We run field trials for teams who test Moon instruments, and we want our own rover for them: six wheels, with a ground-penetrating radar on an arm at one end. We'll build two a year. It works on Earth, in quarries and dry lake beds, with dust, grit and the odd shower. With the arm folded it has to stand on a trailer bed 2.7 m long and 1.7 m wide, and roll through a 2.5 m door with its cameras up. Keep it under 300 kg and give it lifting points for our crane.

It should drive at 0.4 m/s or better, climb a 20° slope and hold there with the power off. All six wheels should stay on the ground with a 150 mm rock under any one of them, and a 250 mm rock should pass under the body. Our chargers are 48 V; I want two hours at a 1.5 kW draw. The radar works around 500 MHz, and its antenna pair weighs up to 5 kg. The pair rests on the ground while surveying, at least 300 mm ahead of the body, follows dips of 80 mm, and lifts 250 mm clear for driving. The main cameras look out from 1.8 m or higher, and we also need a scanner and close views of the sides and rear. Emergency stops to ISO 13850, at least 600 mm up, and it must stop if the radio link drops.

We're a machining and sheet-metal shop with one welder and two fitters. No steel moulds or press tools for two machines a year; forms we can rout ourselves are fine.

---

## What the ground asks

I size for the full 300 kg at Earth gravity.

- **Slope:** 300 × 9.81 × sin 20° = 1,007 N. Rolling drag at 15% of the wheel load adds 415 N. On a 275 mm tyre radius that is 1,422 × 0.275 / 6 = 65 Nm per wheel.
- **Rock:** 150 mm under one middle wheel tips a pair 670 mm apart by 13°. The body pitches about 1.5° the other way.
- **Shock:** I double the static load, as the rover is slow.

"Front" below means the arm's end.

## Layout

| Choice | Taken | Alternative, and why it loses |
|---|---|---|
| Suspension | Two side bogies and one rear bogie, each on one pivot | A rocker suspension needs a differential linking both sides across the body, where the battery and hatch go |
| Steering | Skid | Turned 50° to spin on the spot, a 550 × 226 mm tyre reaches 283 mm toward the body. With 20 mm of clearance beside an 890 mm body the rover is 2 × (445 + 20 + 283) + 226 = 1,722 mm wide, over the limit |
| Arm lift | Winch and line, free shoulder | A geared shoulder holds the sled's height unless it gets a clutch or force control; a slack line lets the sled follow the ground |
| Sled levelling | Driven wrist | A parallelogram keeps the sled level, so it can't fold upright against the body |

Three pivots carry the body like a three-legged stool, so every wheel keeps its load without springs. The side bogies swing ±20° and the rear one ±15°. Each side bogie has a damper that moves 37 mm of its 40 mm at full swing.

## The rear pivot carries most

The rear wheels stand 614 mm behind the pivot's outer bearing. A third of 300 kg, doubled, is 1,962 N, so the moment is 1,205 Nm.

- **Bearings:** two 6208s, 82 mm apart. The outer one sees 1,205 / 0.082 + 1,962 = 16.7 kN, against a static rating of about 19 kN.
- **Pin:** 40 mm outside and 22 mm inside, section modulus 5,708 mm³, so 211 MPa. That calls for alloy steel, a radius at the shoulder, which is drawn sharp so far, and a fatigue sum; the pivot's welds need one too. The bore takes the wheel cables.
- **Trailing arm joint:** one wheel gives 981 N × 0.509 m = 499 Nm. Two 10 mm dowels, 110 mm apart, take 4.5 kN each, or 39 MPa over 11.7 mm of end plate.

All three pivots use the same pin, housing and bearings.

## Torque at each axis

| Axis | Needs | Gets |
|---|---|---|
| Wheel | 65 Nm | 0.6 × 160 × 0.75 = 72 Nm, 130 peak |
| Shoulder, arm level | 5 kg at 0.68 m plus the arm: about 43 Nm | 560 N × 0.243 m = 136 Nm |
| Shoulder, lowest point | about 30 Nm | 560 N × 0.127 m = 71 Nm |
| Wrist | 5 × 9.81 × 0.21 = 10 Nm | 20 Nm |
| Tilt | 5.1 × 9.81 × 0.12 = 6 Nm | 10 Nm |

Each wheel hub runs in its own pair of 32007 taper bearings, so the gearbox shaft carries torque only. A 1 Nm brake on the motor holds 160 Nm at the wheel.

The winch motor's 12 Nm on a 21.25 mm radius gives the 560 N. The 2.5 mm line breaks at 5.8 kN. The line can only pull, so the stowed arm stops 4° short of upright with its wrist 186 mm ahead of the shoulder. Its weight then lowers it when the line pays out.

## Keeping metal away from the radar

The sled is ASA and its spine acetal. The arm ends at the wrist and stays about 80 mm above the sole on level ground, but its aluminium bracket comes down between the two antennas to 38 mm above the sole; what that does to the signal is to be tested. Each antenna has a board at the bottom, foam absorber and a folded shield, under a formed cover. The skids turn up toward the rover, so a survey tows the sled.

## Body and masts

The body is a welded aluminium tub on 25.4 mm square tubes. The deck seats on 1 mm washers and squeezes a 1.5 mm foam gasket. A 42 kg battery stands on pads over two cross tubes, so the tray doesn't bend under it. Its fifteen 80 Ah cells, each about 130 × 37 × 170 mm, stand in three rows of five, 390 × 185 mm, in a case of 520 × 270 × 215 mm that passes the hatch.

The camera mast is a 57.15 × 3.175 mm tube. With about 7 kg at 1.3 m its stiffness is 3EI/L³ = 18.5 N/mm, which puts the sway near 8 Hz. Pictures will shake on rough ground; if they blur in trials, the tube must be wider.

## Pieces and processes at two a year

| Pieces | Material | Process and what it asks |
|---|---|---|
| Frame tubes, rails, cross beam | 6061-T6 | Sawn, drilled, welded; stock sections |
| Walls, deck, tray, boxes, covers | 5052-H32 | Laser cut, some bent; inside radius of one thickness |
| Bogie beams, trailing arms | 6061-T6 | Milled from 25.4 mm plate, pockets from one face |
| Arm, clevis, winch frame | 6061-T6 | Milled; bores in line |
| Pivot pins, hubs, shoulder shaft | 42CrMo4 | Turned, seats ground |
| Pivot housings, wheel centres, motor tubes | 6061-T6 | Turned, drilled |
| Stop stars | S355 | Laser cut, drilled |
| Fenders, antenna covers | ASA | Vacuum formed over routed forms; fenders have 3° draft |
| Lidar hood | PA12 | Printed |
| Gaskets | Foam | Laser cut |

Bought: tyres and rims, motors, gearboxes, brakes, encoders, bearings, dampers, pan and tilt actuators, battery, cameras, lidar, computer and radio.

## Cables and the stop loop

Wheel cables run in covered channels in the beams and through the pivot pins, where they twist by no more than 20°. The mast leads twist along the tall tube. On the arm, motor wires run on the right and radar coaxes on the left.

Two stop buttons, the radio's contact and a self-holding relay form one 24 V loop. Opening it cuts power to every motor and every brake, and the brakes close.

## Assembly and service

1. Weld and paint the tub, then fit the tray with its electronics.
2. Bolt in the pivot housings with their bearings already pressed in, slide in the finished bogies and fit the wheels.
3. Fit clevis, arm and antenna pair.
4. Fit deck, winch, lidar mast and camera mast.
5. Lower the battery through the hatch with the crane, strap it and test the stop loop.

The camera mast unbolts with the deck in place, and the wheels come off with four bolts each.

## Check against the brief

| Target | Verdict |
|---|---|
| Under 300 kg | To be weighed; estimate 259 kg, perhaps 279 with every fitting |
| 2.7 × 1.7 m, arm folded | Met: 2.37 × 1.54 m. The fenders reach further forward than the folded arm, and the sled stands 20 mm clear of the front box |
| 2.5 m door | Met: 2.22 m at the highest tilt |
| Crane points | To be proof-tested: the swivel eyes in front are rated at 300 kg each. A rear lug with the whole weight on it sees 2,943 × 14 / 1,690 = 24 MPa at the root of its nose |
| 0.4 m/s | Met: 0.50 m/s |
| 20° climb and hold | Hold met: 1,007 × 0.275 / 6 = 46 Nm of 160. Climb not shown: 65 of 72 Nm leaves under a tenth on a guessed drag, so drag and motor heat must be measured; grip on loose ground to be tested |
| 150 mm rock under one wheel | Met: about 14.5° of 20° |
| 250 mm rock under the body | Met: 302 mm under the drain valves. Beside the wheels the beams hang to 199 mm |
| 2 h at 1.5 kW, 48 V | Met on capacity, the run to be tested: 63 Ah would give 48 × 63 = 3,024 Wh, two hours with no reserve, and cells fade. The battery has 80 Ah, which at 80% of its capacity still gives 48 × 80 × 0.8 = 3,072 Wh; that costs about 9 kg. The cells charge to 15 × 3.65 = 54.75 V, which the buyer has yet to confirm for the chargers |
| 5 kg antenna pair | Met: 5 kg asks 10 of the wrist's 20 Nm. If sled, skids, spine and bracket come on top, they add about 4.2 kg and 8 Nm, which the wrist still holds |
| Around 500 MHz | To be tested |
| 300 mm ahead of the body | Met for the antenna covers: on level ground they stay 398 mm from the front box. An 80 mm dip sets the arm's length: with shoulder and wrist 456 mm apart the covers would come to 227 mm. At 500 mm the wrist is √(500² − 407²) = 290 mm ahead of the shoulder in the dip, and the covers stay 310 mm away. The skids' plastic tips reach 120 mm nearer still, to 190 mm: a miss if the buyer counts them, and then the arm must grow |
| 80 mm dips, 250 mm lift | Met: 100 mm down, over 420 mm up |
| Cameras at 1.8 m | Met: 1.97 m for the middle one at full down-tilt |
| Scanner, close views | Scanner met: lidar. Three deck cameras, but the long fender's edge, 355 mm out from the side lens and 163 mm below it, hides 582 × 355 / 163 = 1,268 mm of ground beyond: the side cameras must go higher or further out |
| Stops at 600 mm; link loss | Met: heads at 694 mm; the radio contact opens the loop. ISO 13850 function to be tested, and the loop's performance level, at least c, to be worked out |
| Dust and showers | To be tested |

Limits the buyer has yet to accept, and what each needs:

- The sled is towed one way only. It must be lifted before the rover turns on the spot or drives toward it.
- Turning on the spot at a friction of 0.6 can ask up to 0.6 × 491 × 0.275 = 81 Nm per wheel, above the rated 72, so such turns must be short; a motor heat sum must say how short.
- A landing harder than about 2.3 times the static load can dent the rear pivot's bearings. It takes a drop limit or larger bearings.
- The side bays screen the radio aerials fore and aft, so range drops there; if it falls short, the domes must stand higher.
- The radar coaxes at the wrist and the video lead at the tilt bend tighter at the ends of travel than is usual for endless cycling. They need wider loops or a replacement interval.
- The radar controller's opening in the front wall has no gasket, only flat faces, so spray must be tried there first and a gasket added if it leaks.

design.py (build123d, millimetres) builds the pieces and their assembly, and ends with product, the parts list, where each made piece names the folder of its shop programs. Its other words: bodies: what moves as one, the first standing still; joins: how the copies of a body hold; joints: a tree, each at 0 in the pose drawn; stops: copies that meet at the end of a range; loops: pins that close a linkage; couples: gears, screws, belts and cables; rolls: how it runs on the floor; cables: drawn only; order: each copy with the way it comes from, and how far; show: about six seconds of the product at work; along: threaded on before the wire is fixed; yearly: how many are made in a year; spec: the ratings, loads, sizes and flows of such a product; drives: what moves each axis; tools: tool points with their payload; unit: two parts of one bought reducer or screw; harnesses: wires and cables with their ends, holds and runs, cut to length. Part 1 of 5:

FILE: design.py
"""Six-wheeled lunar analogue rover with a ground-penetrating radar on a winch-lifted arm."""

import math

from build123d import *


# Stock
THIN, SKIN, SHEET, PLATE, THICK_PLATE = 1.52, 2.28, 3.04, 4.76, 7.94
TUBE, TUBE_WALL, BAR = 25.4, 3.175, 15.875
PITCH = {2.5: 0.45, 3: 0.5, 4: 0.7, 5: 0.8, 6: 1, 8: 1.25, 10: 1.5}
CLEAR = {2.5: 2.9, 3: 3.4, 4: 4.5, 5: 5.5, 6: 6.6, 8: 9, 10: 11}
LEAD_IN, SUNK_DEPTH = 0.5, {4: 2.23, 5: 2.85}  # countersinks for ISO 10642
PRESS, LIGHT_PRESS = 0.05, 0.02  # interference of the hub cups in aluminium, and of the other rings and shafts
PIVOT_PRESS, K5 = 0.03, 0.01  # interference of the pivot bearings in their housing (ISO 286 N6), and of small bearings on their shafts (k5)
G6, REGISTER = 0.02, 0.03  # play of a shaft that slides into its bearings and is clamped endwise (g6), and of a centring spigot
BUSH_HOLE, BUSH_BORE, LOOM_HOLE, LINER_HOLE, LINER_BORE, ARM_BUSH_BORE = 9, 4.6, 15, 12, 8, 6.4
CLINCH = {4: (5.4, 7.9, 2), 6: (8.7, 11, 4)}  # hole, body and height of self-clinching nuts
RIVET_HOLE, RIVET_HEAD, RIVET_SINK = 7, 1, 1.5  # M5 rivet nuts, with flat and with countersunk heads

# Body: the front wall's face is y = 0
HALF_WIDTH, TUB_LENGTH, BELLY_Z, RIM_Z = 445, 1130, 312, 690
GASKET, DECK_SEAL, DECK_WASHER = 1.5, 1, 12  # foam, squeezed until the deck seats on washers
DECK_HALF, DECK_LENGTH, DECK_UNDER = 412, 1640, RIM_Z + DECK_SEAL
DECK_Z = DECK_UNDER + SHEET
INNER_HALF, FLOOR_Z, REAR_INNER = HALF_WIDTH - SKIN, BELLY_Z + SHEET, TUB_LENGTH - SHEET
SILL_Z, RAIL_Z = FLOOR_Z + TUBE, RIM_Z - BAR
RAIL_WIDTH, RAIL_END, TAIL_Y = 50.8, 1590, (1520, TUB_LENGTH + TUBE / 2)
RAIL_INNER, POST_X = INNER_HALF - RAIL_WIDTH, INNER_HALF - TUBE / 2
OVERHANG = [(TUB_LENGTH, 622), (1490, 632), (1610, 678), (1610, RIM_Z)]
FRONT_BEAM, MAST_BEAM, ARM_POST_X = 88.9, 114.3, 70
DECK_SCREW_X, DECK_SCREW_Y, CROSS_SCREW_X, DECK_THREAD = 401, [30 + 152.5 * k for k in range(11)], (90, 245), 10
CROSS_Y, TRAY_SCREW_X = (SHEET + TUBE / 2, 310, 560, 830, 1064, REAR_INNER - TUBE / 2), (150, 337)
DRAINS, DRAIN_HOLE = [(-200, 100), (200, 1089)], 12
EYE_Y, EYE_Z = (95, 225), RIM_Z - BAR / 2
LUG_SIZE, LUG_AT, LUG_NOSE, LUG_SCREW_SPAN, LUG_GRIP = (68, 56, 36), (1092, 668), (26, 15, 50), 46, 25
RAIL_HOLES = [(y, EYE_Z) for y in (*EYE_Y, LUG_AT[0] - LUG_SCREW_SPAN / 2, LUG_AT[0] + LUG_SCREW_SPAN / 2)]
BAY_Y, BAY_Z, BAY_X = (290, 750), 520, 348
DOME_D, DOME_HEIGHT, DOME_AT, DOME_STUD = 124, 140, (415, 520), 16
PANEL_SIZE, PANEL_X, PANEL_Z = (116, 266), (-359, -229, -99, 150), 505
BOX_SIZE, BOX_AT = (152, 192, 100), (326, 566)
HATCH_SIZE, HATCH_Y, HATCH_LAP, HATCH_PITCH, PULL_SIZE, PULL_X = (540, 845), 558, 22, 98, (44, 104, 24), 190
SWITCH_AT, PANEL_HOLE = (1040, 450), 22.3  # isolator on the left, reset button on the right; 22 mm panel devices, IEC 60947-5-1
CHARGE_AT, TOW_AT, LOOP_AT, REAR_BUSHES = (-200, 570), (340, 625), (-340, 625), {"rear wall": (160, 635), "lidar": (200, 635)}
STOP_X, STOP_REACH, STOP_BOX, STOP_HEAD = 330, 42, (65, 53), 39  # stop stations at the tail's corners, their heads level with the deck (ISO 13850: 600 or higher)
STOP_SHELF_Z = DECK_Z - STOP_HEAD - STOP_BOX[1]

# Wheels
TYRE_D, TYRE_WIDTH, RIM_D, RIM_WIDTH, LUGS = 550, 226, 254, 164, 48
TRACK, AXLE_Y, AXLE_Z = 1294, (-15, 655, 1745), TYRE_D / 2
WHEEL_PCD, WHEEL_PILOT, RIM_DISC = 110, 70, 5  # 4 x 110 all-terrain hub face
RIM_FACE, RIM_RING, RIM_PCD, RIM_WELL, CENTRE_EDGE = 58, (186, 10), 206, 230, 6  # the bolt ring of a modular rim, which takes a centre of any offset
WHEEL_RATIO = 160
# Stations along a wheel drive, outward from the beam
BRAKE_AT, MOTOR_AT, GEARBOX_AT, BLOCK_AT, TUBE_END, SHOULDER_AT, SEAL_AT, HUB_FACE = -2, 27, 63, 139, 142, (171, 177), 196, 216
DRIVE_OD, DRIVE_ID, DRIVE_PILOT, DRIVE_PCD, DRIVE_FLANGE = 126, 102, 106, 116, 10
GEARBOX_D, GEARBOX_PCD, GEARBOX_PILOT, GEARBOX_SHAFT, MOTOR_PCD, BRAKE_PCD = 80, 91, 64, 20, 70, 48
KEY_SIZE, KEY_LENGTH, KEY_AT, KEY_SEAT, KEYWAY_TOP = 6, 50, 172, 6.5, 12.8  # DIN 6885 on a 20 mm shaft
HUB_BEARING, SEAL_LAND = (35, 62, 18), 45  # 32007

# Bogies
SIDE_PIVOT, REAR_PIVOT_Z, SIDE_SWING, REAR_SWING = ((AXLE_Y[0] + AXLE_Y[1]) / 2, 410), 455, 20, 15
PIVOT_BEARING, PIVOT_WAIST = (40, 80, 18), 72  # 6208
PIVOT_D, PIVOT_PCD, PIVOT_DEPTH, PIVOT_FLANGE, PIVOT_PLATE, SENSOR_PCD = 100, 118, 90, 10, (160, 12.7), 90
PIN_FACE, PIN_FLANGE, PIN_FLANGE_D, PIN_PCD, PIN_BORE, PIN_END, SENSOR_SEAT, SET_SCREW_AT = 52, 12, 92, 72, 22, -122, 30, -117
STOP_STAR, STOP_BUSH, RIB_X, RIB_Y = (132, 12.7), (20, 25), 352, 250
BEAM, BEAM_WIDTH, BEAM_BOSS, BEAM_POCKET, CHANNEL = 25.4, 80, 152, 128, (20, 19)
WHEEL_OFFSET = HALF_WIDTH + PIN_FACE + BEAM + HUB_FACE - TRACK / 2
LEG = (AXLE_Y[1] - SIDE_PIVOT[0], AXLE_Z - SIDE_PIVOT[1])
LEG_ANGLE = math.degrees(math.atan2(LEG[1], LEG[0]))
CROSS_BEAM, CROSS_WALL, END_PLATE, END_D, END_PCD, END_DOWEL = 76.2, 4.76, 12.7, 132, 110, 10
TRAIL_X, BEAM_RELIEF = HALF_WIDTH + 60, (100, 640, 12)  # the trailing arms' inner faces; width, top and corner of the side walls' notch over the cross beam
CROSS_BEAM_Y, CROSS_HALF = TUB_LENGTH + PIN_FACE + BAR + CROSS_BEAM / 2, TRAIL_X - END_PLATE
TRAIL = (AXLE_Y[2] - CROSS_BEAM_Y, AXLE_Z - REAR_PIVOT_Z)
TRAIL_LENGTH, TRAIL_ANGLE = math.hypot(*TRAIL), math.degrees(math.atan2(TRAIL[1], TRAIL[0]))
KNUCKLE = [(-60, -46), (-103, 12, 40), (-103, 108, 8), (-52, 108, 8), (-38, 90, 12), (16, 90, 14), (54, 53)]  # the head of a trailing arm: aft and up from the cross beam
BREATHER_AT, BREATHER_SIZE, BREATHER_THREAD, AIR_WAY = (-79, KNUCKLE[2][1]), (32, 22), 10, [(0, 0), (-66, 24), (-79, 76)]
STRUT_TOP, STRUT_FOOT, STRUT_TUBE, STRUT_ROD = (58, 90), (232, 26), (22, 150), 10  # ahead of and above the pivot; along and across the bogie's leg
STRUT_EYE, STRUT_PLAY, STRUT_PISTON, STRUT_STROKE = (10, 20, 10), 0.2, (78, 88), 40  # the eye's bore, diameter and width; the stroke each way
STRUT_PIN = (PIN_FACE + STRUT_EYE[2]) / 2 + STRUT_PLAY
FENDER_R, FENDER_DEPTH, REAR_FENDER_DEPTH, FENDER_WALL, FENDER_BLEND, FENDER_LIP = 294, 241, 226, 3, 18, 20
FENDER_SLEEVE, FENDER_HOLE, FENDER_SLOT, GLUE_LINE = 5, 9, 96, 0.1  # the fenders float on sleeves under rubber washers
FENDER_DRAFT = 3

# Arm: sizes across it are from its middle plane; those in its plane run along the long leg and toward its underside
ARM_X, SHOULDER_Y, SHOULDER_Z, ARM_DROOP, ARM_RANGE = 20, -54, 447, 21.2, (-20, 107.2)
ARM_SIDES, ARM_TOP, ARM_UNDER, ARM_NECK, SHIN, HEEL_AT, WRIST_AT, BOSS_R = (-15, 13.5), -31, 25, 90, (499, 569), 160, (476, 153), 35
ARM_FLOOR, ARM_WALL, ARM_RIB, ARM_RIBS = 4.5, 3.5, 8, (46, 141, 236, 354, 472)
LINE_EYE_AT, LINE_EYE = 486, (7, 2.5, 10)  # the ring's radius, its wire's radius and its height
CLEVIS_HEIGHT, CLEVIS_BASE, CHEEK = 52, 8, (16.5, 21.5)
SHOULDER_BEARING, SHOULDER_FLANGE, TILT_BEARING, TILT_FLANGE = (17, 30, 7), (32.5, 1.5, 0), (12, 21, 5), (23, 1.1, 0)  # F6903 and F6801
BEARING_FACE = CHEEK[1] + SHOULDER_FLANGE[1]
SLEEVE_SEAT, SHAFT_HEAD, CAP_THICKNESS, MAGNET_STUB = 21, 24, 3, (8, 6)
ARM_LEADS, BACKING_HEIGHT = {"coax": (-47, 0), "encoder": (-32, 0), "wrist": (40, 0)}, 76.2  # through the front wall, beside the clevis
BUFFER_SIZE, BUFFER_Z = (30, 36), 634  # the line draws the stowed arm against it
# A flat strain wave unit with its own crossed roller bearing
SIZE_17 = dict(d=62, length=21.5, pcd=55, screw=3, out_d=46, out=7, out_pcd=32, out_screw=4, hollow=15, wave_d=20, bore=6)
WAVE_RATIO, MOTOR_PLATE = 100, 9
WRIST_MOTOR = dict(d=32, length=78, pilot=16, pcd=26, screw=3, shaft=6)
CLIP_REACH, CLIP_HEIGHT, CLIP_BORE, COAX_CLIP_BORE, TIE_MOUNT = 9, 8, 4.6, 6.4, (12.5, 3.2)

# Winch: sizes along its axis are from the middle of the drum
WINCH_X, WINCH_Y, WINCH_Z, WINCH_BASE, WINCH_CHEEK = 24, 42, 738, (98, 76, 8), (19, 28)
DRUM_D, DRUM_FLANGE, DRUM_HALF, LINE_D, LINE_TURNS, LINE_ANCHOR = 40, (68, 3), 18, 2.5, 4, 10
WINCH_MOTOR = dict(d=42, length=130, pilot=25, pcd=35, screw=4, shaft=12)
WINCH_BOSS, WINCH_PLATE = dict(d=48, length=20, spigot=24, pcd=36), dict(d=66, length=6, spigot=46, pcd=56)
WINCH_BEARING, WINCH_KEY, WINCH_KEY_AT, WINCH_KEYWAY, WINCH_SHAFT_END = (12, 28, 8), (4, 20), 5, (3.5, 7.8), -7  # 6001; DIN 6885 on a 12 mm shaft
WINCH_SPIGOT, WINCH_LEAD_AT, DRUM_PRESS = 4, (222, 50), 0.012  # the bearing turns with the drum and sits in it as M6
WINCH_RATIO, LINE_LEAVES = 12, 130  # turns of the drum to one of the arm, as a mean over the lift; where on the drum the line leaves
WINCH_MOTOR_AT = WINCH_CHEEK[1] + WINCH_PLATE["length"]
LINE_LAYS = [LINE_ANCHOR - 5 - 0.96 * LINE_D * k for k in range(LINE_TURNS)]

# Antenna: y from the sled's rear edge, z from the ground
WRIST_Y = SHOULDER_Y - WRIST_AT[0] * math.cos(math.radians(ARM_DROOP)) + WRIST_AT[1] * math.sin(math.radians(ARM_DROOP))
WRIST_Z = SHOULDER_Z - WRIST_AT[0] * math.sin(math.radians(ARM_DROOP)) - WRIST_AT[1] * math.cos(math.radians(ARM_DROOP))
SLED_AHEAD = 62
SOLE_Z, SKID, SKID_WIDTH, TAIL_START, TAIL_R, TAIL_ANGLE = 12, 4, 262, 25, 106, 56
SLED_SIZE, SLED_SLOT, SLED_POCKET = (600, 290, 19), (58, 72), (226, 234, 13)
POD_SEAL, POD_GROOVE = (247, 252), (5, 2)  # a 3 mm foam ring
POD_AT, POD_FLANGE, POD_BASE, POD_TOP, POD_HEIGHT, POD_WALL, POD_RECESS = (165, -145), (264, 282), (240, 248), (168, 104), 82, 2, (44, 6)
SPINE_WIDTH, SPINE_NOSE, BRACKET, BRACKET_RECESS, BRACKET_TOE = 52, (6, 12), 9.5, (44, 4), (-170, -52)
BRACKET_HUB, WRIST_CAP_HOLLOW = SPINE_WIDTH / 2 + ARM_SIDES[0] - 1, 8
SHIELD_SIZE, SHIELD_SHEET, SHIELD_FOOT, RADAR_BOARD, RADAR_SPACER, BOW_TIE = (180, 180, 41.2), 1.21, 15, (64, 44), 15, (184, 212)
BOARD, ABSORBER, SOCKET_THREAD, SOCKET_ENDS = 1.6, 20, 10, (-9, 10)

# Masts and sensors
MAST_Y, MAST_D, COLLAR_D, COLLAR_Z = 1070, 57.15, 70, (738, 1852, 1894)
MAST_FLANGE, MAST_PCD, MAST_BORE, MAST_PLATE, MAST_SEAL = (104, 10), 88, 40, 146, (2, 1.7)  # the seal free and squeezed
SERVO = dict(d=48, length=28, flange_d=64, flange=4, pcd=56, out_d=40, out=8, out_pcd=28)
TILT_Z, TILT_HALF, TILT_DEPTH, TILT_FLOOR, TILT_CAP = 1947, 42, 66, 6, 16
TILT_DRAINS, TILT_DRAIN_HOLE = (56, 46), 7
PAN_FACE = COLLAR_Z[2] + SERVO["out"]
HEAD_NOD, HEAD_RISE, HEAD_HALF, HEAD_Y, HEAD_MIDDLE = 17, 60, 195, (-50, 40), 104
EAR_X, EAR_Z, EAR_SLOPE, HEAD_BACK = (118, 140), 138, 10, (92, 24, 3)  # the back's height, depth and wall
EAR_FRONT = EAR_Z - (HEAD_Y[1] - HEAD_Y[0]) * math.tan(math.radians(EAR_SLOPE))
HEAD_WALL, HEAD_SKIN, HEAD_FRONT = 7, 4, 6
LENSES, VENT_X, VENT_Z = [(-150, 98), (0, 80), (150, 98)], (-150, 0, 150), 22
LAMP_SIZE, LAMP_Y, RISER_SIZE, RISER_Y = (232, 60, 58), -80, (190, 76.2, 25.4), -42
LIDAR_ROOT, LIDAR_LEAN, LIDAR_TUBE, LIDAR_PLATE_Z, LIDAR_Y, LIDAR_BASE = (1455, 694), 21.5, 44.45, 1060, 1727, 156
FOOT_WIDTH, FOOT_TOP, FOOT_SOLE, FOOT_DEPTH, FOOT_SOCKET, FOOT_WELL = 54, (-62, 52), (-50, 34), 76, 48, 68  # on the right wall's tail
LIDAR_X, LIDAR_RISE = HALF_WIDTH + FOOT_WIDTH / 2, (LIDAR_PLATE_Z - LIDAR_ROOT[1]) / math.cos(math.radians(LIDAR_LEAN))
LIDAR_TOP_Y = LIDAR_ROOT[0] + LIDAR_RISE * math.sin(math.radians(LIDAR_LEAN))
CAMERA_SIZE, CAMERA_POST, SIDE_CAMERA, REAR_CAMERA_Y, CAMERA_LEAD = (225, 58, 42), 30, (350, 680), 1590, (0, 14)

# Equipment tray
TRAY_HALF, TRAY_Y, TRAY_Z, BOARD_SPACER = 345, (195, 1095), SILL_Z + SHEET, 10
BATTERY_SIZE, BATTERY_Y, STRAP_Y, STRAP_SCREW_X = (270, 520, 215), 695, (595, 795), 152
BATTERY_LIFT, PAD_Y = 4, CROSS_Y[2:4]  # the straps press it into 6 mm foam pads, which lie over two cross tubes
CHOCK_SIZE, POLE_COLLAR = (200, 12.7, 25.4), 26
CHOCK_Y = [BATTERY_Y + s * (BATTERY_SIZE[1] + 1 + CHOCK_SIZE[1]) / 2 for s in (-1, 1)]
DRIVER_SIZE, DRIVER_AT = (120, 76, 30), [(280, 240), (280, 420), (280, 935)]
POWER_BOARD, POWER_BOARD_AT, JOINT_BOARD, JOINT_BOARD_AT = (120, 190), (-280, 575), (120, 90), [(-70, 250), (230, 1040)]
UNITS = {"Computer": ((120, 180, 55), (280, 570)), "Network switch": ((100, 180, 36), (280, 780)), "Converter": ((100, 160, 38), (-280, 780)),
         "Radio": ((120, 84, 30), (85, 250)), "Inertial unit": ((70, 44, 24), (0, 340)), "Contactor": ((96, 56, 62), (-280, 1040)),
         "Main fuse": ((100, 36, 26), (-150, 1040))}
# Sockets on top of the bought units: x, y and plug
SOCKETS = {
    "Wheel driver": {"power": (-36, -22, "Mini-Fit 2x2"), "can": (-36, 22, "JST XH 4"), "motor": (0, -14, "Mini-Fit 2x3"), "feedback": (0, 14, "Micro-Fit 2x3"), "angle": (30, 0, "JST XH 3")},
    "Computer": {"power": (-30, -55, "Micro-Fit 2x1"), "can": (-30, -25, "JST XH 4"), "usb": (-20, 10, "USB-A"), "net": (20, 50, "RJ45")},
    "Network switch": {"power": (-34, -62, "Micro-Fit 2x1"), **{f"p{4 * row + k + 1}": (-16 + 40 * row, -42 + 32 * k, "RJ45") for row in range(2) for k in range(4)}},
    "Converter": {"in": (-10, 45, "Mini-Fit 2x1"), "out": (-10, -45, "XT60")},
    "Radio": {"net": (0, 15, "RJ45"), "stop": (-30, 22, "JST XH 2"), "left": (-30, -20, "SMA"), "right": (30, -20, "SMA")},
    "Inertial unit": {"usb": (0, 0, "USB-C")},
    "Video encoder": {"c1": (-28, 8, "SMA"), "c2": (-10, 8, "SMA"), "c3": (8, 8, "SMA"), "lamp": (-20, -10, "JST XH 2")}}
MOUTH = {"Mini-Fit 2x1": (10, 10, 9), "Mini-Fit 2x2": (10, 10, 9), "Mini-Fit 2x3": (14.4, 10, 9), "Micro-Fit 2x1": (7.4, 7.4, 6), "Micro-Fit 2x3": (10.4, 7.4, 6),
         "JST XH 2": (8, 6, 6), "JST XH 3": (10.5, 6, 6), "JST XH 4": (13, 6, 6), "USB-A": (13, 6, 9), "USB-C": (9, 3.4, 6), "RJ45": (12, 7, 10), "XT60": (15.7, 8.4, 8), "SMA": (9, 9, 4)}
UNIT_EAR, UNIT_FOOT, STUD_X, BATTERY_STUDS, COIL_SOCKET = 12, 3, 18, [(-10, 225), (-100, 225)], (0, -19, "JST XH 2")

# Nets on the boards' sockets, from pin 1 on
MAIN_STUDS, CONVERTER_PINS = {"J1": "BUS", "J7": "GND", "J8": "+48V"}, ["+24V", "CONV", "GND", "GND"]
DRIVE_PINS = [f"DRIVE{k}" for k in range(1, 7)] + ["GND"] * 6
LOAD_PINS = ["+24V_PC", "+24V_POE", "+24V_RADAR", "+24V_LOGIC", "+24V_LOGIC", "+24V_MOTORS", "+24V_MOTORS"] + ["GND"] * 3 + ["RUN"] * 2 + ["GND"] * 2
STOP_PINS = ["STOP0", "STOP1", "SAFE", "RUN", "TOW", "STOP1", "SAFE", "RUN", "GND", "GND"]
ENABLE_PINS = ["RUN"] * 6 + ["RELEASE"] * 6
JOINT_SUPPLY_PINS, CAN_PINS = ["+24V_LOGIC", "+24V_MOTORS", "RUN", "GND"], ["CANH", "CANL"] * 2
CONVERTER_PLUG, CONVERTER_PEG = (-34, 80), (4.1, -4.2)
FEED_PINS, TAIL_AT = ["FEED1", "FEED2"], (-18, 4)

PX, NX, PY, NY, PZ, NZ = (1, 0, 0), (-1, 0, 0), (0, 1, 0), (0, -1, 0), (0, 0, 1), (0, 0, -1)
CENTRE, CUT = [(0, 0)], Mode.SUBTRACT


def polar(radius, angle, centre=(0, 0)):
    return centre[0] + radius * math.cos(math.radians(angle)), centre[1] + radius * math.sin(math.radians(angle))


def circle_of(pcd, count, start=0, centre=(0, 0)):
    return [polar(pcd / 2, start + 360 * k / count, centre) for k in range(count)]


def corners(width, height, centre=(0, 0)):
    return [(centre[0] + a * width / 2, centre[1] + b * height / 2) for a, b in ((-1, -1), (1, -1), (1, 1), (-1, 1))]


def both(points):
    """The points and their mirror images across x = 0."""
    return [(side * p[0], *p[1:]) for side in (-1, 1) for p in points]


def turned(points, angle, centre=(0, 0)):
    return [polar(math.hypot(x, y), angle + math.degrees(math.atan2(y, x)), centre) for x, y in points]


def ears(size, centre=(0, 0)):
    """The two screw holes of an electronic unit, at the ends of its longer side."""
    return turned(both([((max(size[:2]) - UNIT_EAR) / 2, 0)]), 0 if size[0] > size[1] else 90, centre)


def board_holes(size, centre=(0, 0)):
    """One in each corner; a long board has two more at its middle."""
    return corners(size[0] - 10, size[1] - 10, centre) + turned(both([(size[0] / 2 - 5, 0)]), 0, centre) * (size[1] > 150)


def axis_pins(n):
    return [f"M{n}A", f"M{n}B", f"COIL{n}", f"BRAKE{n}", "+5V", "GND", f"CLOCK{n}P", f"CLOCK{n}N", f"DATA{n}P", f"DATA{n}N"]


# Hole patterns that two pieces share
PIVOT_SCREWS, PIN_SCREWS, SENSOR_SCREWS = circle_of(PIVOT_PCD, 5, 54), circle_of(PIN_PCD, 5, 90), circle_of(SENSOR_PCD, 3, 90)
BEAM_FENDER_SCREWS = both(turned([(95, 27), (95, -27), (190, -27), (265, 27)], LEG_ANGLE) + [polar(70, 50, LEG)])
BEAM_COVER_SCREWS = both([polar(70, angle, LEG) for angle in (-40, -140)])
STRUT_SCREW = turned([STRUT_FOOT], LEG_ANGLE)[0]
STRUT_LENGTH = math.dist(STRUT_TOP, STRUT_SCREW)
TRAIL_COVER_SCREWS = [(u, v) for u in (110, 260, 410) for v in (-27, 27)] + circle_of(140, 3, 0, (TRAIL_LENGTH, 0))[:1] + turned([(-56, 86), (-92, 28)], -TRAIL_ANGLE)
TRAIL_FENDER_SCREWS = [(u, v) for u in (-262, -125, -80) for v in (-22, 22)]
PANEL_SCREWS = corners(PANEL_SIZE[0] - 16, PANEL_SIZE[1] - 16)
BOX_SCREWS, BOX_SIDE_SCREWS, CONTROLLER_SCREWS = corners(116, 150), [(-60, 16), (60, 16)], [(0, -55), (0, 55)]
CONTROLLER_SOCKETS = {"power": (-22, -22, "Micro-Fit 2x1"), "net": (18, -20, "RJ45"), "tx": (-22, 20, "SMA"), "rx": (-2, 20, "SMA")}
DECK_SCREWS = both([(DECK_SCREW_X, y) for y in DECK_SCREW_Y] + [(x, DECK_SCREW_Y[0]) for x in CROSS_SCREW_X])
TAIL_SCREWS = both([(x, y) for x in CROSS_SCREW_X for y in TAIL_Y])
HATCH_SCREWS = both([(HATCH_SIZE[0] / 2 - 8, HATCH_PITCH * k) for k in range(-4, 5)]) + [(HATCH_PITCH * k, s * (HATCH_SIZE[1] / 2 - 8)) for s in (-1, 1) for k in range(-2, 3)]
PULL_SCREWS, STOP_SCREWS, CHOCK_SCREWS = corners(PULL_SIZE[0] - 8, PULL_SIZE[1] + 14), [(-22, -18), (22, 18)], [(x, 0) for x in (-70, 0, 70)]
TRAY_SCREWS = both([(TRAY_SCREW_X[0], y) for y in CROSS_Y[1:5]] + [(TRAY_SCREW_X[1], CROSS_Y[k]) for k in (1, 3, 4)])
UNIT_SCREWS = [p for size, spot in UNITS.values() for p in ears(size, spot)] + [p for spot in both(DRIVER_AT) for p in ears(DRIVER_SIZE, spot)]
CAMERA_SPOTS = [((-SIDE_CAMERA[0], SIDE_CAMERA[1]), -90), (SIDE_CAMERA, 90), ((0, REAR_CAMERA_Y), 180)]
CAMERA_SCREWS, LIDAR_SCREWS, HOOD_SCREWS = both([(62, -12)]), corners(124, 124), both([(19, 38)])
FOOT_SCREWS, FOOT_STAY = [(LIDAR_ROOT[0] + y, EYE_Z) for y in (-46, 33)], (LIDAR_ROOT[0] - 56, 654)
FOOT_LEAD = polar(FOOT_SOCKET + 8, -90 - LIDAR_LEAN, LIDAR_ROOT)
WINCH_SCREWS, ENCODER_CUP_SCREWS = corners(80, 60, (WINCH_X, WINCH_Y)), circle_of(42, 3)
MAST_PLATE_SCREWS, SERVO_DOWELS, END_DOWELS = circle_of(MAST_PLATE - 16, 4, 45), circle_of(SERVO["out_pcd"], 2), circle_of(END_PCD, 2, 90)
RIM_SCREWS, MAST_LEADS = circle_of(RIM_PCD, 6, 30), dict(zip(("pan", "video", "tilt"), circle_of(22, 3)))
PAN_LEADS = {"video": (0, -3.2), "tilt": (0, 3.2)}
PAN_BORES = {"video": 3.6, "tilt": 4.4}  # the grommet closes on each lead
CLEVIS_SCREWS, CLEVIS_DOWELS = [(0, -16), (0, 16)], both([(9, 0)])
ARM_COVER_SCREWS = [(u, v) for u in ARM_RIBS for v in (ARM_TOP + 9, ARM_UNDER - 7)] + [(540, -6), (526, 152)]
RIGHT_CLIPS, LEFT_CLIPS, SHIN_CLIP = [(u, 6) for u in ARM_RIBS[1::2]], [(u, 6) for u in ARM_RIBS[1::2]], (516, 66)
BRACKET_SCREWS, BRACKET_CLIP = turned([(18, 4), (-10, 14), (-6, -16)], 0, BRACKET_TOE), (-120, -32)
POD_SCREWS, SPINE_SCREWS = [(x, y) for x in (-105, 0, 105) for y in (-134, 134)], both([(14, y) for y in (-100, -160, -220)])
SHIELD_SCREWS = corners(140, SHIELD_SIZE[1] + 19)
YOKE_SCREWS, RISER_SCREWS, LAMP_SCREWS, LAMP_LEAD = [(21, -14), (21, 14)], both([(68, -20)]), both([(68, -69)]), (-106, -28)
LAMP_GLAND, LAMP_GLAND_Z, LAMP_BACK = 12, 26, LAMP_Y + LAMP_SIZE[1] / 2  # M12 x 1.5, IEC 60423
HEAD_BACK_SCREWS = both([(HEAD_HALF - 4.5, 4.5), (165, EAR_Z - 10), (90, HEAD_WALL / 2), (90, HEAD_MIDDLE - HEAD_WALL / 2)])
ENCODER_SIZE, ENCODER_AT = (80, 40, 26), (132, 0)
ENCODER_SCREWS = turned(both([(28, 0)]), 0, ENCODER_AT)
# Tie bridges of the power loom and the data loom, which run round the battery
POWER_X, DATA_X, POWER_Y, DATA_Y, TIE_Y = 174, 202, 410, 382, (470, 600, 720, 860, 975)
POWER_TIES = [(-POWER_X, y) for y in TIE_Y[::-1]] + [(-90, POWER_Y), (90, POWER_Y)] + [(POWER_X, y) for y in TIE_Y]
DATA_TIES = [(-DATA_X, y) for y in TIE_Y[::-1]] + [(-90, DATA_Y), (90, DATA_Y)] + [(DATA_X, y) for y in TIE_Y]
STOP_TIES = [(LOOP_AT[0], 1300, PY), (LOOP_AT[0], 1450, PY), *[(x, DECK_LENGTH - 15, PX) for x in (-220, 0, 200)]]
LIDAR_TIES = [(300, 1400, (1, 1, 0)), (REAR_BUSHES["lidar"][0] + 20, 1260, PY)]
TRAY_MOUNTS = {"radar supply": (178, 222, 90), "front data": (200, 215, 90), "camera crossing": (0, 1070, 0),
               "bus 1": (100, 312, 0), "bus 2": (219, 670, 90), "bus 3": (219, 820, 90),
               **{f"{name} {axle} wheel": (s * x, y, 0) for name, s in (("left", -1), ("right", 1)) for axle, x, y in (("front", 240, 306), ("middle", 240, 334), ("rear", 110, 1000))}}


# Features. Each works on the part that is being built.

def outline(points, plane=Plane.XY):
    """A polygon; a third number on a point rounds that corner."""
    with BuildSketch(plane) as sketch:
        Polygon(*[p[:2] for p in points], align=None)
        for x, y, radius in (p for p in points if len(p) == 3):
            fillet(sketch.vertices().sort_by_distance((x, y, 0))[0], radius)
    return sketch.sketch


def prism(points, z0, z1, plane=Plane.XY, mode=Mode.ADD):
    extrude(outline(points, plane.offset(z0)), z1 - z0, dir=plane.z_dir, mode=mode)


def block(width, height, z0, z1, centre=(0, 0), radius=0, plane=Plane.XY, mode=Mode.ADD):
    prism([(*p, radius) if radius else p for p in corners(width, height, centre)], z0, z1, plane, mode)


def bosses(points, d, z0, z1, plane=Plane.XY, mode=Mode.ADD):
    with Locations(*[plane.location * Pos(x, y, (z0 + z1) / 2) for x, y in points]):
        Cylinder(d / 2, abs(z1 - z0), mode=mode)


def holes(points, d, z0, z1, plane=Plane.XY):
    bosses(points, d, z0, z1, plane, CUT)


def tapped(points, size, mouth, depth, plane=Plane.XY):
    """Blind threads, with the tap drill three pitches deeper; a negative depth goes down."""
    holes(points, size, mouth, mouth + depth, plane)
    holes(points, round(size - PITCH[size] + 0.01, 1), mouth, mouth + depth + math.copysign(3 * PITCH[size], depth), plane)


def countersinks(points, d, mouth, depth, plane=Plane.XY):
    """90 degree cones that narrow to d."""
    with Locations(*[plane.location * Pos(x, y, mouth + depth / 2) * Rot(180 * (depth < 0), 0, 0) for x, y in points]):
        Cone(d / 2 + abs(depth), d / 2, abs(depth), mode=CUT)


def seat(centre, d, mouth, depth, plane=Plane.XY):
    """A bore with its lead-in."""
    holes([centre], d, mouth, mouth + depth, plane)
    countersinks([centre], d, mouth, math.copysign(LEAD_IN, depth), plane)


def spin(profile, mode=Mode.ADD):
    """Revolves (diameter, z) points about z; a third number on a point chamfers that corner."""
    spots, points = [Vector(p[0] / 2, p[1]) for p in profile], []
    for k, p in enumerate(profile):
        beside = (spots[k - 1], spots[(k + 1) % len(spots)])
        points += [spots[k] + (other - spots[k]).normalized() * p[2] for other in beside] if len(p) == 3 else [spots[k]]
    revolve(outline([(p.X, p.Y) for p in points], Plane.XZ), Axis.Z, mode=mode)


def sleeve(bore, d, z0, z1, edge=0):
    spin([(a, z, edge) if edge and a else (a, z) for a, z in ((bore, z0), (d, z0), (d, z1), (bore, z1))])


def box_tube(width, height, wall, z0, z1, plane=Plane.XY):
    block(width, height, z0, z1, plane=plane)
    block(width - 2 * wall, height - 2 * wall, z0, z1, plane=plane, mode=CUT)


def border(size, width, radius, z0, z1, centre=(0, 0), mode=Mode.ADD):
    """A strip along a rounded rectangle."""
    with BuildSketch(Plane.XY.offset(z0)) as sketch:
        with Locations(centre):
            RectangleRounded(size[0] + width, size[1] + width, radius + width / 2)
            RectangleRounded(size[0] - width, size[1] - width, radius - width / 2, mode=CUT)
    extrude(sketch.sketch, z1 - z0, dir=PZ, mode=mode)


def folded(path, thickness, z0, z1, plane):
    """Sheet bent at right angles with an inside radius of one thickness; the metal lies left of the path."""
    ways = [(Vector(b) - Vector(a)).normalized() for a, b in zip(path, path[1:])]
    near, far = [], []
    for p, before, after in zip(path, ways[:1] + ways, ways + ways[-1:]):
        turn = round(before.cross(after).Z)
        q = Vector(p) + Vector(PZ).cross(before + after * abs(turn)) * thickness
        near.append((*p, thickness * (1.5 + turn / 2)) if turn else p)
        far.append((q.X, q.Y, thickness * (1.5 - turn / 2)) if turn else (q.X, q.Y))
    prism(near + far[::-1], z0, z1, plane)


def mouths(sockets, z, way=-1):
    for x, y, plug in sockets.values():
        block(*MOUTH[plug][:2], z, z + way * MOUTH[plug][2], (x, y), mode=CUT)


# Frame and body

def make_sill():
    with BuildPart() as part:
        box_tube(TUBE, TUBE, TUBE_WALL, 0, REAR_INNER - SHEET)
    return part.part


def make_cross_tube():
    with BuildPart() as part:
        box_tube(TUBE, TUBE, TUBE_WALL, TUBE - INNER_HALF, INNER_HALF - TUBE, Plane.YZ)
        nuts = both([(x, 0) for x in TRAY_SCREW_X])
        holes(nuts, RIVET_HOLE, 0, TUBE)
        countersinks(nuts, RIVET_HOLE, TUBE / 2, -RIVET_SINK)
    return part.part


def make_tail_tube():
    with BuildPart() as part:
        box_tube(TUBE, TUBE, TUBE_WALL, -RAIL_INNER, RAIL_INNER, Plane.YZ)
        holes(both([(x, 0) for x in CROSS_SCREW_X]), RIVET_HOLE, 0, TUBE)
    return part.part


def make_post():
    with BuildPart() as part:
        box_tube(TUBE, TUBE, TUBE_WALL, 0, RAIL_Z - SILL_Z)
    return part.part


def make_mast_post():
    with BuildPart() as part:
        box_tube(TUBE, TUBE, TUBE_WALL, 0, RAIL_Z - BAR - SILL_Z)
    return part.part


def rail(side_holes):
    prism([(-RAIL_WIDTH, SHEET), (0, SHEET), (0, RAIL_END), (-RAIL_WIDTH, RAIL_END)], 0, BAR)
    tapped([(DECK_SCREW_X - INNER_HALF, y) for y in DECK_SCREW_Y], 5, BAR, -DECK_THREAD)
    tapped([(y, z - RAIL_Z) for y, z in side_holes], 8, 0, -16, Plane.YZ)


def make_right_rail():
    with BuildPart() as part:
        rail(RAIL_HOLES + FOOT_SCREWS)
    return part.part


def make_left_rail():
    with BuildPart() as part:
        rail(RAIL_HOLES)
        mirror(about=Plane.YZ, mode=Mode.REPLACE)
    return part.part


def make_front_beam():
    with BuildPart() as part:
        block(2 * RAIL_INNER, FRONT_BEAM, 0, BAR, (0, SHEET + FRONT_BEAM / 2))
        tapped(both([(x, DECK_SCREW_Y[0]) for x in CROSS_SCREW_X]), 5, BAR, -DECK_THREAD)
        holes(WINCH_SCREWS, 6, 0, BAR)
        holes([WINCH_LEAD_AT], LINER_HOLE, 0, BAR)
    return part.part


def make_mast_beam():
    with BuildPart() as part:
        block(2 * (INNER_HALF - TUBE), MAST_BEAM, 0, BAR, (0, REAR_INNER - MAST_BEAM / 2 - MAST_Y))
        holes(circle_of(MAST_PCD, 6), 8, 0, BAR)
        holes(CENTRE, MAST_BORE, 0, BAR)  # the mast's leads drop through with their plugs on
    return part.part


def pivot_plate(below, above):
    width, thickness = PIVOT_PLATE
    block(width, below + above, -thickness, 0, (0, (above - below) / 2))
    seat((0, 0), PIVOT_D + 0.2, 0, -thickness)
    holes(PIVOT_SCREWS, 8, -thickness, 0)


def make_side_pivot_plate():
    with BuildPart() as part:
        pivot_plate(SIDE_PIVOT[1] - SILL_Z, BAY_Z - SKIN - SIDE_PIVOT[1])
        holes(both([STRUT_TOP]), 6, -PIVOT_PLATE[1], 0)
    return part.part


def make_rear_pivot_plate():
    with BuildPart() as part:
        pivot_plate(REAR_PIVOT_Z - SILL_Z, 110)
    return part.part


def make_pivot_rib():  # leads a side bogie's moment into belly and rail
    plate, top, sill, gap = INNER_HALF - PIVOT_PLATE[1], BAY_Z - SKIN, INNER_HALF - TUBE, 0.3
    with BuildPart() as part:
        prism([(RIB_X, FLOOR_Z), (sill - 5, FLOOR_Z), (sill - gap, FLOOR_Z + 5), (sill - gap, SILL_Z), (plate - 5, SILL_Z), (plate, SILL_Z + 5), (plate, top + gap),
               (INNER_HALF - gap, top + gap), (INNER_HALF - gap, RAIL_Z - 5), (INNER_HALF - 5, RAIL_Z), (RAIL_INNER, RAIL_Z), (RIB_X, top)], 0, PLATE)
    return part.part


def make_belly():
    with BuildPart() as part:
        block(2 * INNER_HALF, REAR_INNER - SHEET, 0, SHEET)
        holes([(x, y - TUB_LENGTH / 2) for x, y in DRAINS], DRAIN_HOLE, 0, SHEET)
    return part.part


def pivot_opening(centre, thickness):
    holes([centre], PIVOT_D + 1, 0, thickness)
    holes(turned(PIVOT_SCREWS, 0, centre), CLEAR[8], 0, thickness)


def side_wall():
    prism([(0, BELLY_Z), (TUB_LENGTH, BELLY_Z), *OVERHANG, (0, RIM_Z)], 0, SKIN)
    block(BAY_Y[1] - BAY_Y[0], RAIL_Z - BAY_Z + SKIN, 0, SKIN, (sum(BAY_Y) / 2, (RAIL_Z + BAY_Z - SKIN) / 2), mode=CUT)
    width, top, corner = BEAM_RELIEF
    block(width, CROSS_BEAM, 0, SKIN, (CROSS_BEAM_Y, top - CROSS_BEAM / 2), corner, mode=CUT)
    pivot_opening(SIDE_PIVOT, SKIN)
    holes([(SIDE_PIVOT[0] - STRUT_TOP[0], SIDE_PIVOT[1] + STRUT_TOP[1])], CLEAR[6], 0, SKIN)
    holes(RAIL_HOLES, CLEAR[8], 0, SKIN)
    holes([SWITCH_AT], PANEL_HOLE, 0, SKIN)


def make_left_side_wall():
    with BuildPart() as part:
        side_wall()
    return part.part


def make_right_side_wall():
    with BuildPart() as part:
        side_wall()
        holes(FOOT_SCREWS, CLEAR[8], 0, SKIN)
        holes([FOOT_STAY], CLEAR[6] + 0.4, 0, SKIN)
        holes([FOOT_LEAD], BUSH_HOLE, 0, SKIN)
    return part.part


def make_lifting_lug():
    (length, height, depth), (width, thickness, reach) = LUG_SIZE, LUG_NOSE
    screws = both([(LUG_SCREW_SPAN / 2, EYE_Z - LUG_AT[1])])
    with BuildPart() as part:
        block(length, height, 0, depth, radius=10)
        block(thickness, width, 0, reach)
        bosses([(0, reach)], width, -thickness / 2, thickness / 2, Plane.YZ)
        holes([(0, reach)], 13, -thickness / 2, thickness / 2, Plane.YZ)  # for a DIN 82101 shackle of size 0.6, with a 12 mm pin and a 17 mm jaw
        holes(screws, CLEAR[8], 0, depth)
        holes(screws, 14.5, LUG_GRIP, depth)
    return part.part


def make_front_wall():
    shoulder = (ARM_X, SHOULDER_Z)
    with BuildPart() as part:
        block(2 * INNER_HALF, RIM_Z - BELLY_Z, 0, SHEET, (0, (RIM_Z + BELLY_Z) / 2))
        holes(turned(ARM_LEADS.values(), 0, shoulder), BUSH_HOLE, 0, SHEET)
        holes([(ARM_X, BUFFER_Z)], CLINCH[6][0], 0, SHEET)
        holes(turned(CLEVIS_SCREWS, 0, shoulder), CLEAR[8], 0, SHEET)
        holes(turned(CLEVIS_DOWELS, 0, shoulder), CLEAR[6], 0, SHEET)
        holes([p for x in PANEL_X for p in turned(PANEL_SCREWS, 0, (x, PANEL_Z))], 2.5, 0, SHEET)
        holes(turned(BOX_SCREWS, 0, BOX_AT), CLINCH[4][0], 0, SHEET)
        block(84, 124, 0, SHEET, BOX_AT, 8, mode=CUT)  # the radar controller's sockets look through here
    return part.part


def make_rear_wall():
    half = [(INNER_HALF, BELLY_Z), (INNER_HALF, RAIL_Z - 0.3), (RAIL_INNER - 0.3, RAIL_Z - 0.3), (RAIL_INNER - 0.3, RIM_Z)]
    with BuildPart() as part:
        prism(half + [(-x, z) for x, z in half[::-1]], 0, SHEET)
        pivot_opening((0, REAR_PIVOT_Z), SHEET)
        holes([CHARGE_AT, TOW_AT, LOOP_AT], PANEL_HOLE, 0, SHEET)
        holes(REAR_BUSHES.values(), BUSH_HOLE, 0, SHEET)
    return part.part


def make_bay_liner():
    half, depth = (BAY_Y[1] - BAY_Y[0]) / 2 + SKIN, INNER_HALF - BAY_X
    with BuildPart() as part:
        folded([(-half, depth), (-half, 0), (half, 0), (half, depth)], SKIN, BAY_Z - RIM_Z, 0, Plane.XZ)
        block(3 * half, 2 * BAR + 0.6, depth - RAIL_WIDTH - 0.5, depth, (0, RIM_Z - BAY_Z), mode=CUT)
    return part.part


def make_bay_shelf():
    half, back, dome = (BAY_Y[1] - BAY_Y[0]) / 2 + SKIN, BAY_X - INNER_HALF, [(DOME_AT[0] - INNER_HALF, 0)]
    with BuildPart() as part:
        prism([(back, -half), (0, -half), (0, half), (back, half)], -SKIN, 0)
        bosses(dome, DOME_D, -SKIN, 0)
        holes(dome, DOME_STUD + 0.5, -SKIN, 0)
    return part.part


def make_deck():
    with BuildPart() as part:
        block(2 * DECK_HALF, DECK_LENGTH, 0, SHEET, (0, DECK_LENGTH / 2), 4)
        block(HATCH_SIZE[0] + 1, HATCH_SIZE[1] + 1, 0, SHEET, (0, HATCH_Y), 12.5, mode=CUT)
        holes(DECK_SCREWS + TAIL_SCREWS + [p for spot, angle in CAMERA_SPOTS for p in turned(CAMERA_SCREWS, angle, spot)], CLEAR[5], 0, SHEET)
        holes([turned([CAMERA_LEAD], angle, spot)[0] for spot, angle in CAMERA_SPOTS], BUSH_HOLE, 0, SHEET)
        holes(WINCH_SCREWS, CLEAR[6], 0, SHEET)
        holes([WINCH_LEAD_AT], BUSH_HOLE, 0, SHEET)
        holes([(0, MAST_Y)], MAST_FLANGE[0] + 2, 0, SHEET)  # the mast unbolts and lifts out with the deck on
        holes(turned(MAST_PLATE_SCREWS, 0, (0, MAST_Y)), 4, 0, SHEET)
    return part.part


def make_deck_gasket():  # follows rails, front beam, bay liners and rear wall
    front, rear, bay = SHEET + FRONT_BEAM, REAR_INNER - 2, (BAY_Y[0] - 10, BAY_Y[1] + 10)
    half = [(RAIL_INNER, front), (RAIL_INNER, bay[0]), (BAY_X - 7, bay[0]), (BAY_X - 7, bay[1]), (RAIL_INNER, bay[1]), (RAIL_INNER, rear)]
    with BuildPart() as part:
        block(2 * DECK_HALF, RAIL_END, 0, GASKET, (0, RAIL_END / 2), 4)
        prism(half + [(-x, y) for x, y in half[::-1]], 0, GASKET, mode=CUT)
        block(2 * RAIL_INNER, 2 * (RAIL_END - TUB_LENGTH - TUBE), 0, GASKET, (0, RAIL_END), mode=CUT)
        holes(DECK_SCREWS + TAIL_SCREWS + WINCH_SCREWS + [WINCH_LEAD_AT], DECK_WASHER + 0.5, 0, GASKET)
        holes([p for spot, angle in CAMERA_SPOTS for p in turned(CAMERA_SCREWS, angle, spot)], 10.5, 0, GASKET)
    return part.part


def make_stop_bracket():
    top = DECK_UNDER - STOP_SHELF_Z
    with BuildPart() as part:
        folded([(STOP_REACH + 34, 0), (0, 0), (0, top), (-45, top)], SHEET, -35, 35, Plane.YZ)
        holes(turned(STOP_SCREWS, 0, (0, STOP_REACH)), CLEAR[4], -SHEET, 0)
    return part.part


def make_hatch_ring():
    with BuildPart() as part:
        block(HATCH_SIZE[0] + 2 * HATCH_LAP, HATCH_SIZE[1] + 2 * HATCH_LAP, 0, SHEET, radius=20)
        block(HATCH_SIZE[0] - 2 * HATCH_LAP, HATCH_SIZE[1] - 2 * HATCH_LAP, 0, SHEET, radius=12, mode=CUT)
        holes(HATCH_SCREWS, RIVET_HOLE, 0, SHEET)
    return part.part


def make_hatch():
    with BuildPart() as part:
        block(*HATCH_SIZE, 0, SKIN, radius=12)
        holes(HATCH_SCREWS, CLEAR[5] + 0.3, 0, SKIN)
        for pull in both([(PULL_X, 0)]):
            block(PULL_SIZE[0] + 0.6, PULL_SIZE[1] + 0.6, 0, SKIN, pull, 6, mode=CUT)
            holes(turned(PULL_SCREWS, 0, pull), 3, 0, SKIN)
    return part.part


def make_hatch_gasket():  # squeezed until the hatch seats on the rivet nuts' heads
    with BuildPart() as part:
        border([side - HATCH_LAP for side in HATCH_SIZE], HATCH_LAP, HATCH_LAP / 2 + 12, 0, GASKET)
        holes(HATCH_SCREWS, 10.5, 0, GASKET)
    return part.part


def make_radiator_panel():
    with BuildPart() as part:
        block(*PANEL_SIZE, 0, THIN, radius=2)
        holes(PANEL_SCREWS, CLEAR[2.5] + 0.2, 0, THIN)
    return part.part


def make_front_box():
    width, height, depth = BOX_SIZE
    x, y, relief = width / 2, height / 2, 2 * THIN + 0.5
    with BuildPart() as part:
        folded([(x, 0.5), (x, depth), (-x, depth), (-x, 0.5)], THIN, relief - y, y - relief, Plane.XZ)
        folded([(y, 0.5), (y, depth), (-y, depth), (-y, 0.5)], THIN, relief - x, x - relief, Plane.YZ)
        holes(BOX_SIDE_SCREWS, CLEAR[3] + 0.4, -x, x, Plane.YZ)
    return part.part


def make_box_bracket():
    x = BOX_SIZE[0] / 2 - THIN - 0.05
    with BuildPart() as part:
        folded([(-x, 26), (-x, 0), (x, 0), (x, 26)], SHEET, -86, 86, Plane.XZ)
        holes(BOX_SCREWS + CONTROLLER_SCREWS, CLEAR[4], 0, SHEET)
        holes(BOX_SIDE_SCREWS, 3, -x, x, Plane.YZ)
        block(80, 80, 0, SHEET, radius=8, mode=CUT)
    return part.part

def make_tray():
    boards = board_holes(POWER_BOARD, POWER_BOARD_AT) + [p for spot in JOINT_BOARD_AT for p in board_holes(JOINT_BOARD, spot)]
    with BuildPart() as part:
        block(2 * TRAY_HALF, TRAY_Y[1] - TRAY_Y[0], 0, SHEET, (0, sum(TRAY_Y) / 2), 10)
        holes(TRAY_SCREWS, CLEAR[6], 0, SHEET)
        holes([p for y in CHOCK_Y for p in turned(CHOCK_SCREWS, 0, (0, y))], CLEAR[5], 0, SHEET)
        holes(UNIT_SCREWS, CLINCH[4][0], 0, SHEET)
        holes(boards, 3, 0, SHEET)
        holes(both([(STRAP_SCREW_X, y) for y in STRAP_Y]), CLINCH[6][0], 0, SHEET)
        with BuildSketch():  # two slots leave a bridge for each cable tie
            for x, y in POWER_TIES + DATA_TIES:
                with Locations(Location((x, y), 0 if y in TIE_Y else 90)), GridLocations(10, 0, 2, 1):
                    SlotOverall(10, 4, rotation=90)
        extrude(amount=SHEET, mode=CUT)
    return part.part


def make_battery_strap():
    x, top, toe = BATTERY_SIZE[0] / 2 + 0.5, BATTERY_SIZE[2] + BATTERY_LIFT, STRAP_SCREW_X + 10
    with BuildPart() as part:
        folded([(-toe, 0), (-x, 0), (-x, top), (x, top), (x, 0), (toe, 0)], SKIN, -20, 20, Plane.XZ)
        holes(both([(STRAP_SCREW_X, 0)]), CLEAR[6] + 0.4, 0, SKIN)
    return part.part


def make_battery_pad():
    with BuildPart() as part:
        block(BATTERY_SIZE[0] - 20, 40, 0, 6, radius=4)
    return part.part


def make_battery_chock():  # stops the battery fore and aft
    with BuildPart() as part:
        block(*CHOCK_SIZE[:2], 0, CHOCK_SIZE[2])
        tapped(CHOCK_SCREWS, 5, 0, 15)
    return part.part


# Bogies

def make_pivot_housing():
    d, width = PIVOT_BEARING[1] - PIVOT_PRESS, PIVOT_BEARING[2]
    outer, inner = PIVOT_FLANGE, -PIVOT_DEPTH
    with BuildPart() as part:
        spin([(d, inner, 1), (PIVOT_D, inner, 1), (PIVOT_D, 0), (138, 0, 0.5), (138, outer, 1), (d, outer, 1),
              (d, outer - width), (PIVOT_WAIST, outer - width), (PIVOT_WAIST, inner + width), (d, inner + width)])
        holes(PIVOT_SCREWS, CLEAR[8], 0, outer)
        tapped(SENSOR_SCREWS, 4, inner, 9)
    return part.part


def make_pivot_spacer():  # carries the nut's force between the inner rings; its collar keeps it in line for the pin
    bore, _, width = PIVOT_BEARING
    start, end = width - PIVOT_DEPTH, PIVOT_FLANGE - width
    with BuildPart() as part:
        spin([(bore + 0.4, start, 1), (52, start, 0.5), (52, start + 24), (PIVOT_WAIST - 0.4, start + 24, 0.5), (PIVOT_WAIST - 0.4, end - 24, 0.5), (52, end - 24), (52, end, 0.5), (bore + 0.4, end, 1)])
    return part.part


def make_pivot_pin():
    d, back, thread_end = PIVOT_BEARING[0], PIN_FACE - PIN_FLANGE, -PIVOT_DEPTH - 12
    relief = (-PIVOT_DEPTH - 1, -PIVOT_DEPTH + 2)
    with BuildPart() as part:
        spin([(PIN_BORE, PIN_END, 1), (SENSOR_SEAT - 0.04, PIN_END, 0.5), (SENSOR_SEAT - 0.04, thread_end), (d, thread_end, 1.2),
              (d, relief[0]), (d - 2.4, relief[0]), (d - 2.4, relief[1]), (d - G6, relief[1]), (d - G6, PIVOT_FLANGE),
              (50, PIVOT_FLANGE, 0.5), (50, back), (PIN_FLANGE_D, back, 0.5), (PIN_FLANGE_D, PIN_FACE, 0.5), (d - 0.04, PIN_FACE), (d - 0.04, PIN_FACE + 3, 0.5), (PIN_BORE, PIN_FACE + 3, 5)])
        holes(PIN_SCREWS, CLEAR[8], back, PIN_FACE)
    return part.part


def stop_star(swing):
    """Five fingers that meet the five stop bushes together."""
    count = len(PIVOT_SCREWS)
    finger = round(PIVOT_PCD * math.sin(math.radians(180 / count - swing)) - STOP_BUSH[0], 1)
    with BuildSketch() as sketch:
        Circle(PIN_FLANGE_D / 2)
        with PolarLocations(0, count, 90):
            Rectangle(STOP_STAR[0] / 2, finger, align=(Align.MIN, Align.CENTER))
        fillet(sketch.vertices(), 3)
    extrude(sketch.sketch, STOP_STAR[1])
    holes(CENTRE, 51, 0, STOP_STAR[1])
    holes(PIN_SCREWS, CLEAR[8], 0, STOP_STAR[1])


def make_side_stop_star():
    with BuildPart() as part:
        stop_star(SIDE_SWING)
    return part.part


def make_rear_stop_star():
    with BuildPart() as part:
        stop_star(REAR_SWING)
    return part.part


def bogie_outline(thickness):
    with BuildSketch() as sketch:
        Circle(60)
        with Locations(*both([LEG])):
            Circle(BEAM_BOSS / 2)
        for side in (-1, 1):
            with Locations((side * LEG[0] / 2, LEG[1] / 2)):
                Rectangle(math.hypot(*LEG), BEAM_WIDTH, rotation=side * LEG_ANGLE)
        fillet([v for edge in sketch.edges().filter_by(GeomType.LINE) for v in edge.vertices()], 20)
    extrude(sketch.sketch, thickness)


def drive_socket(centres):
    """The round room behind a wheel drive and its pilot bore."""
    holes(centres, BEAM_POCKET, 0, CHANNEL[1])
    holes(centres, DRIVE_PILOT + 0.2, 0, BEAM)


def channel(start, end):
    with BuildSketch() as sketch:
        SlotCenterPoint(((start[0] + end[0]) / 2, (start[1] + end[1]) / 2), end, CHANNEL[0])
    extrude(sketch.sketch, CHANNEL[1], dir=PZ, mode=CUT)


def make_bogie_beam():
    with BuildPart() as part:
        bogie_outline(BEAM)
        drive_socket(both([LEG]))
        holes(CENTRE, PIVOT_BEARING[0], 0, CHANNEL[1])
        for end in both([LEG]):
            channel((0, 0), end)
            holes(circle_of(DRIVE_PCD, 6, 0, end), CLEAR[5], 0, BEAM)
        holes(PIN_SCREWS, 8, 0, BEAM)
        tapped(BEAM_FENDER_SCREWS + BEAM_COVER_SCREWS, 5, 0, 13)
        tapped(both([STRUT_SCREW]), 6, 0, 18)
    return part.part


def make_bogie_cover():  # one for each leg of the beam
    with BuildPart() as part:
        bogie_outline(THIN)
        holes(CENTRE, PIN_FLANGE_D + 1, 0, THIN)
        holes(BEAM_FENDER_SCREWS + BEAM_COVER_SCREWS, CLEAR[5], 0, THIN)
        holes([STRUT_SCREW], STRUT_EYE[1] + 1, 0, THIN)
        split(bisect_by=Plane.YZ.offset(0.3))
    return part.part


def make_strut_pin():
    (bore, d, _), shoulder = STRUT_EYE, PIN_FACE - STRUT_PIN
    with BuildPart() as part:
        spin([(CLEAR[6], 0, 0.3), (d, 0, 0.5), (d, shoulder, 2), (bore - 0.05, shoulder), (bore - 0.05, STRUT_PIN, 0.3), (CLEAR[6], STRUT_PIN, 0.2)])
    return part.part


def trailing_outline(thickness):
    with BuildSketch() as sketch:
        with Locations((0, 0), (TRAIL_LENGTH, 0)):
            Circle(BEAM_BOSS / 2)
        Rectangle(TRAIL_LENGTH, BEAM_WIDTH, align=(Align.MIN, Align.CENTER))
        fillet([v for edge in sketch.edges().filter_by(GeomType.LINE) for v in edge.vertices()], 20)
    extrude(sketch.sketch, thickness)
    prism(KNUCKLE, 0, thickness, Plane.XY.rotated((0, 0, -TRAIL_ANGLE)))


def make_right_trailing_arm():
    axle = (TRAIL_LENGTH, 0)
    with BuildPart() as part:
        trailing_outline(BEAM)
        holes(circle_of(END_PCD, 4, 45), CLEAR[8], 0, BEAM)
        holes(END_DOWELS, END_DOWEL, 0, BEAM)
        drive_socket([axle])
        channel((0, 0), axle)
        holes(CENTRE, 60, 0, CHANNEL[1])
        holes(circle_of(DRIVE_PCD, 6, 30, axle), CLEAR[5], 0, BEAM)
        tapped(TRAIL_COVER_SCREWS, 5, 0, 13)
        tapped(turned(TRAIL_FENDER_SCREWS, 0, axle), 5, BEAM, -11)
        air_way = turned(AIR_WAY, -TRAIL_ANGLE)  # from the breather to the cable channel and the wheel drive
        for start, end in zip(air_way, air_way[1:]):
            channel(start, end)
        crown = Plane(Rot(0, 0, -TRAIL_ANGLE) * Pos(*BREATHER_AT, BEAM / 2) * Rot(-90, 0, 0))
        tapped(CENTRE, BREATHER_THREAD, 0, -20, crown)
    return part.part


def make_left_trailing_arm():
    with BuildPart() as part:
        add(make_right_trailing_arm())
        mirror(about=Plane.XZ, mode=Mode.REPLACE)
    return part.part


def make_trailing_cover():
    with BuildPart() as part:
        trailing_outline(THIN)
        holes(CENTRE, END_D + 1, 0, THIN)  # the arm bears straight on its end plate
        holes(TRAIL_COVER_SCREWS, CLEAR[5], 0, THIN)
    return part.part


def make_cross_beam():
    with BuildPart() as part:
        box_tube(CROSS_BEAM, CROSS_BEAM, CROSS_WALL, -CROSS_HALF, CROSS_HALF, Plane.YZ)
        holes(CENTRE, 38, 0, CROSS_BEAM, Plane.XZ)
    return part.part


def make_pivot_pad():
    with BuildPart() as part:
        sleeve(PIVOT_BEARING[0] + 0.2, 94, 0, BAR, 0.5)
        holes(PIN_SCREWS, 8, 0, BAR)
    return part.part


def make_end_plate():
    with BuildPart() as part:
        sleeve(50, END_D, 0, END_PLATE, 1)
        holes(END_DOWELS, END_DOWEL, 0, END_PLATE)
        holes(circle_of(END_PCD, 4, 45), 8, 0, END_PLATE)
    return part.part


def fender_radius(depth):
    return FENDER_R + depth * math.tan(math.radians(FENDER_DRAFT))


def fender_body(span, depth, inset=0):
    """The solid that a pair of fenders is the skin of: round ends, span apart."""
    section = [(0, inset), (fender_radius(inset) - inset, inset, FENDER_BLEND - inset), (fender_radius(depth) - inset, depth), (0, depth)]
    with BuildPart() as body:
        for side in (-1, 1):
            plane = Plane((side * span / 2, 0, 0), x_dir=(0, -side, 0), z_dir=(-side, 0, 0))
            revolve(outline(section, plane), Axis(plane.origin, PZ), 180)
            if span:
                prism(section, 0, span, plane)
    return body.part


def fender_shell(span, depth):
    add(fender_body(span, depth))
    add(fender_body(span, depth + 1, FENDER_WALL), mode=CUT)
    split(bisect_by=Plane.XZ, keep=Keep.BOTTOM)


def make_long_fender():
    pivot = (0, -LEG[1])
    with BuildPart() as part:
        fender_shell(2 * LEG[0], FENDER_DEPTH)
        holes([pivot], FENDER_SLOT, 0, FENDER_WALL)
        block(FENDER_SLOT, 2 * pivot[1], 0, FENDER_WALL, mode=CUT)  # it lifts off over the pivot pin
        holes(turned(BEAM_FENDER_SCREWS, 0, pivot), FENDER_HOLE, 0, FENDER_WALL)
        holes(turned(both([STRUT_SCREW, STRUT_TOP]), 0, pivot), SHAFT_HEAD + 1, 0, FENDER_WALL)  # the strut's lower pin, and the way in for its upper cap
    return part.part
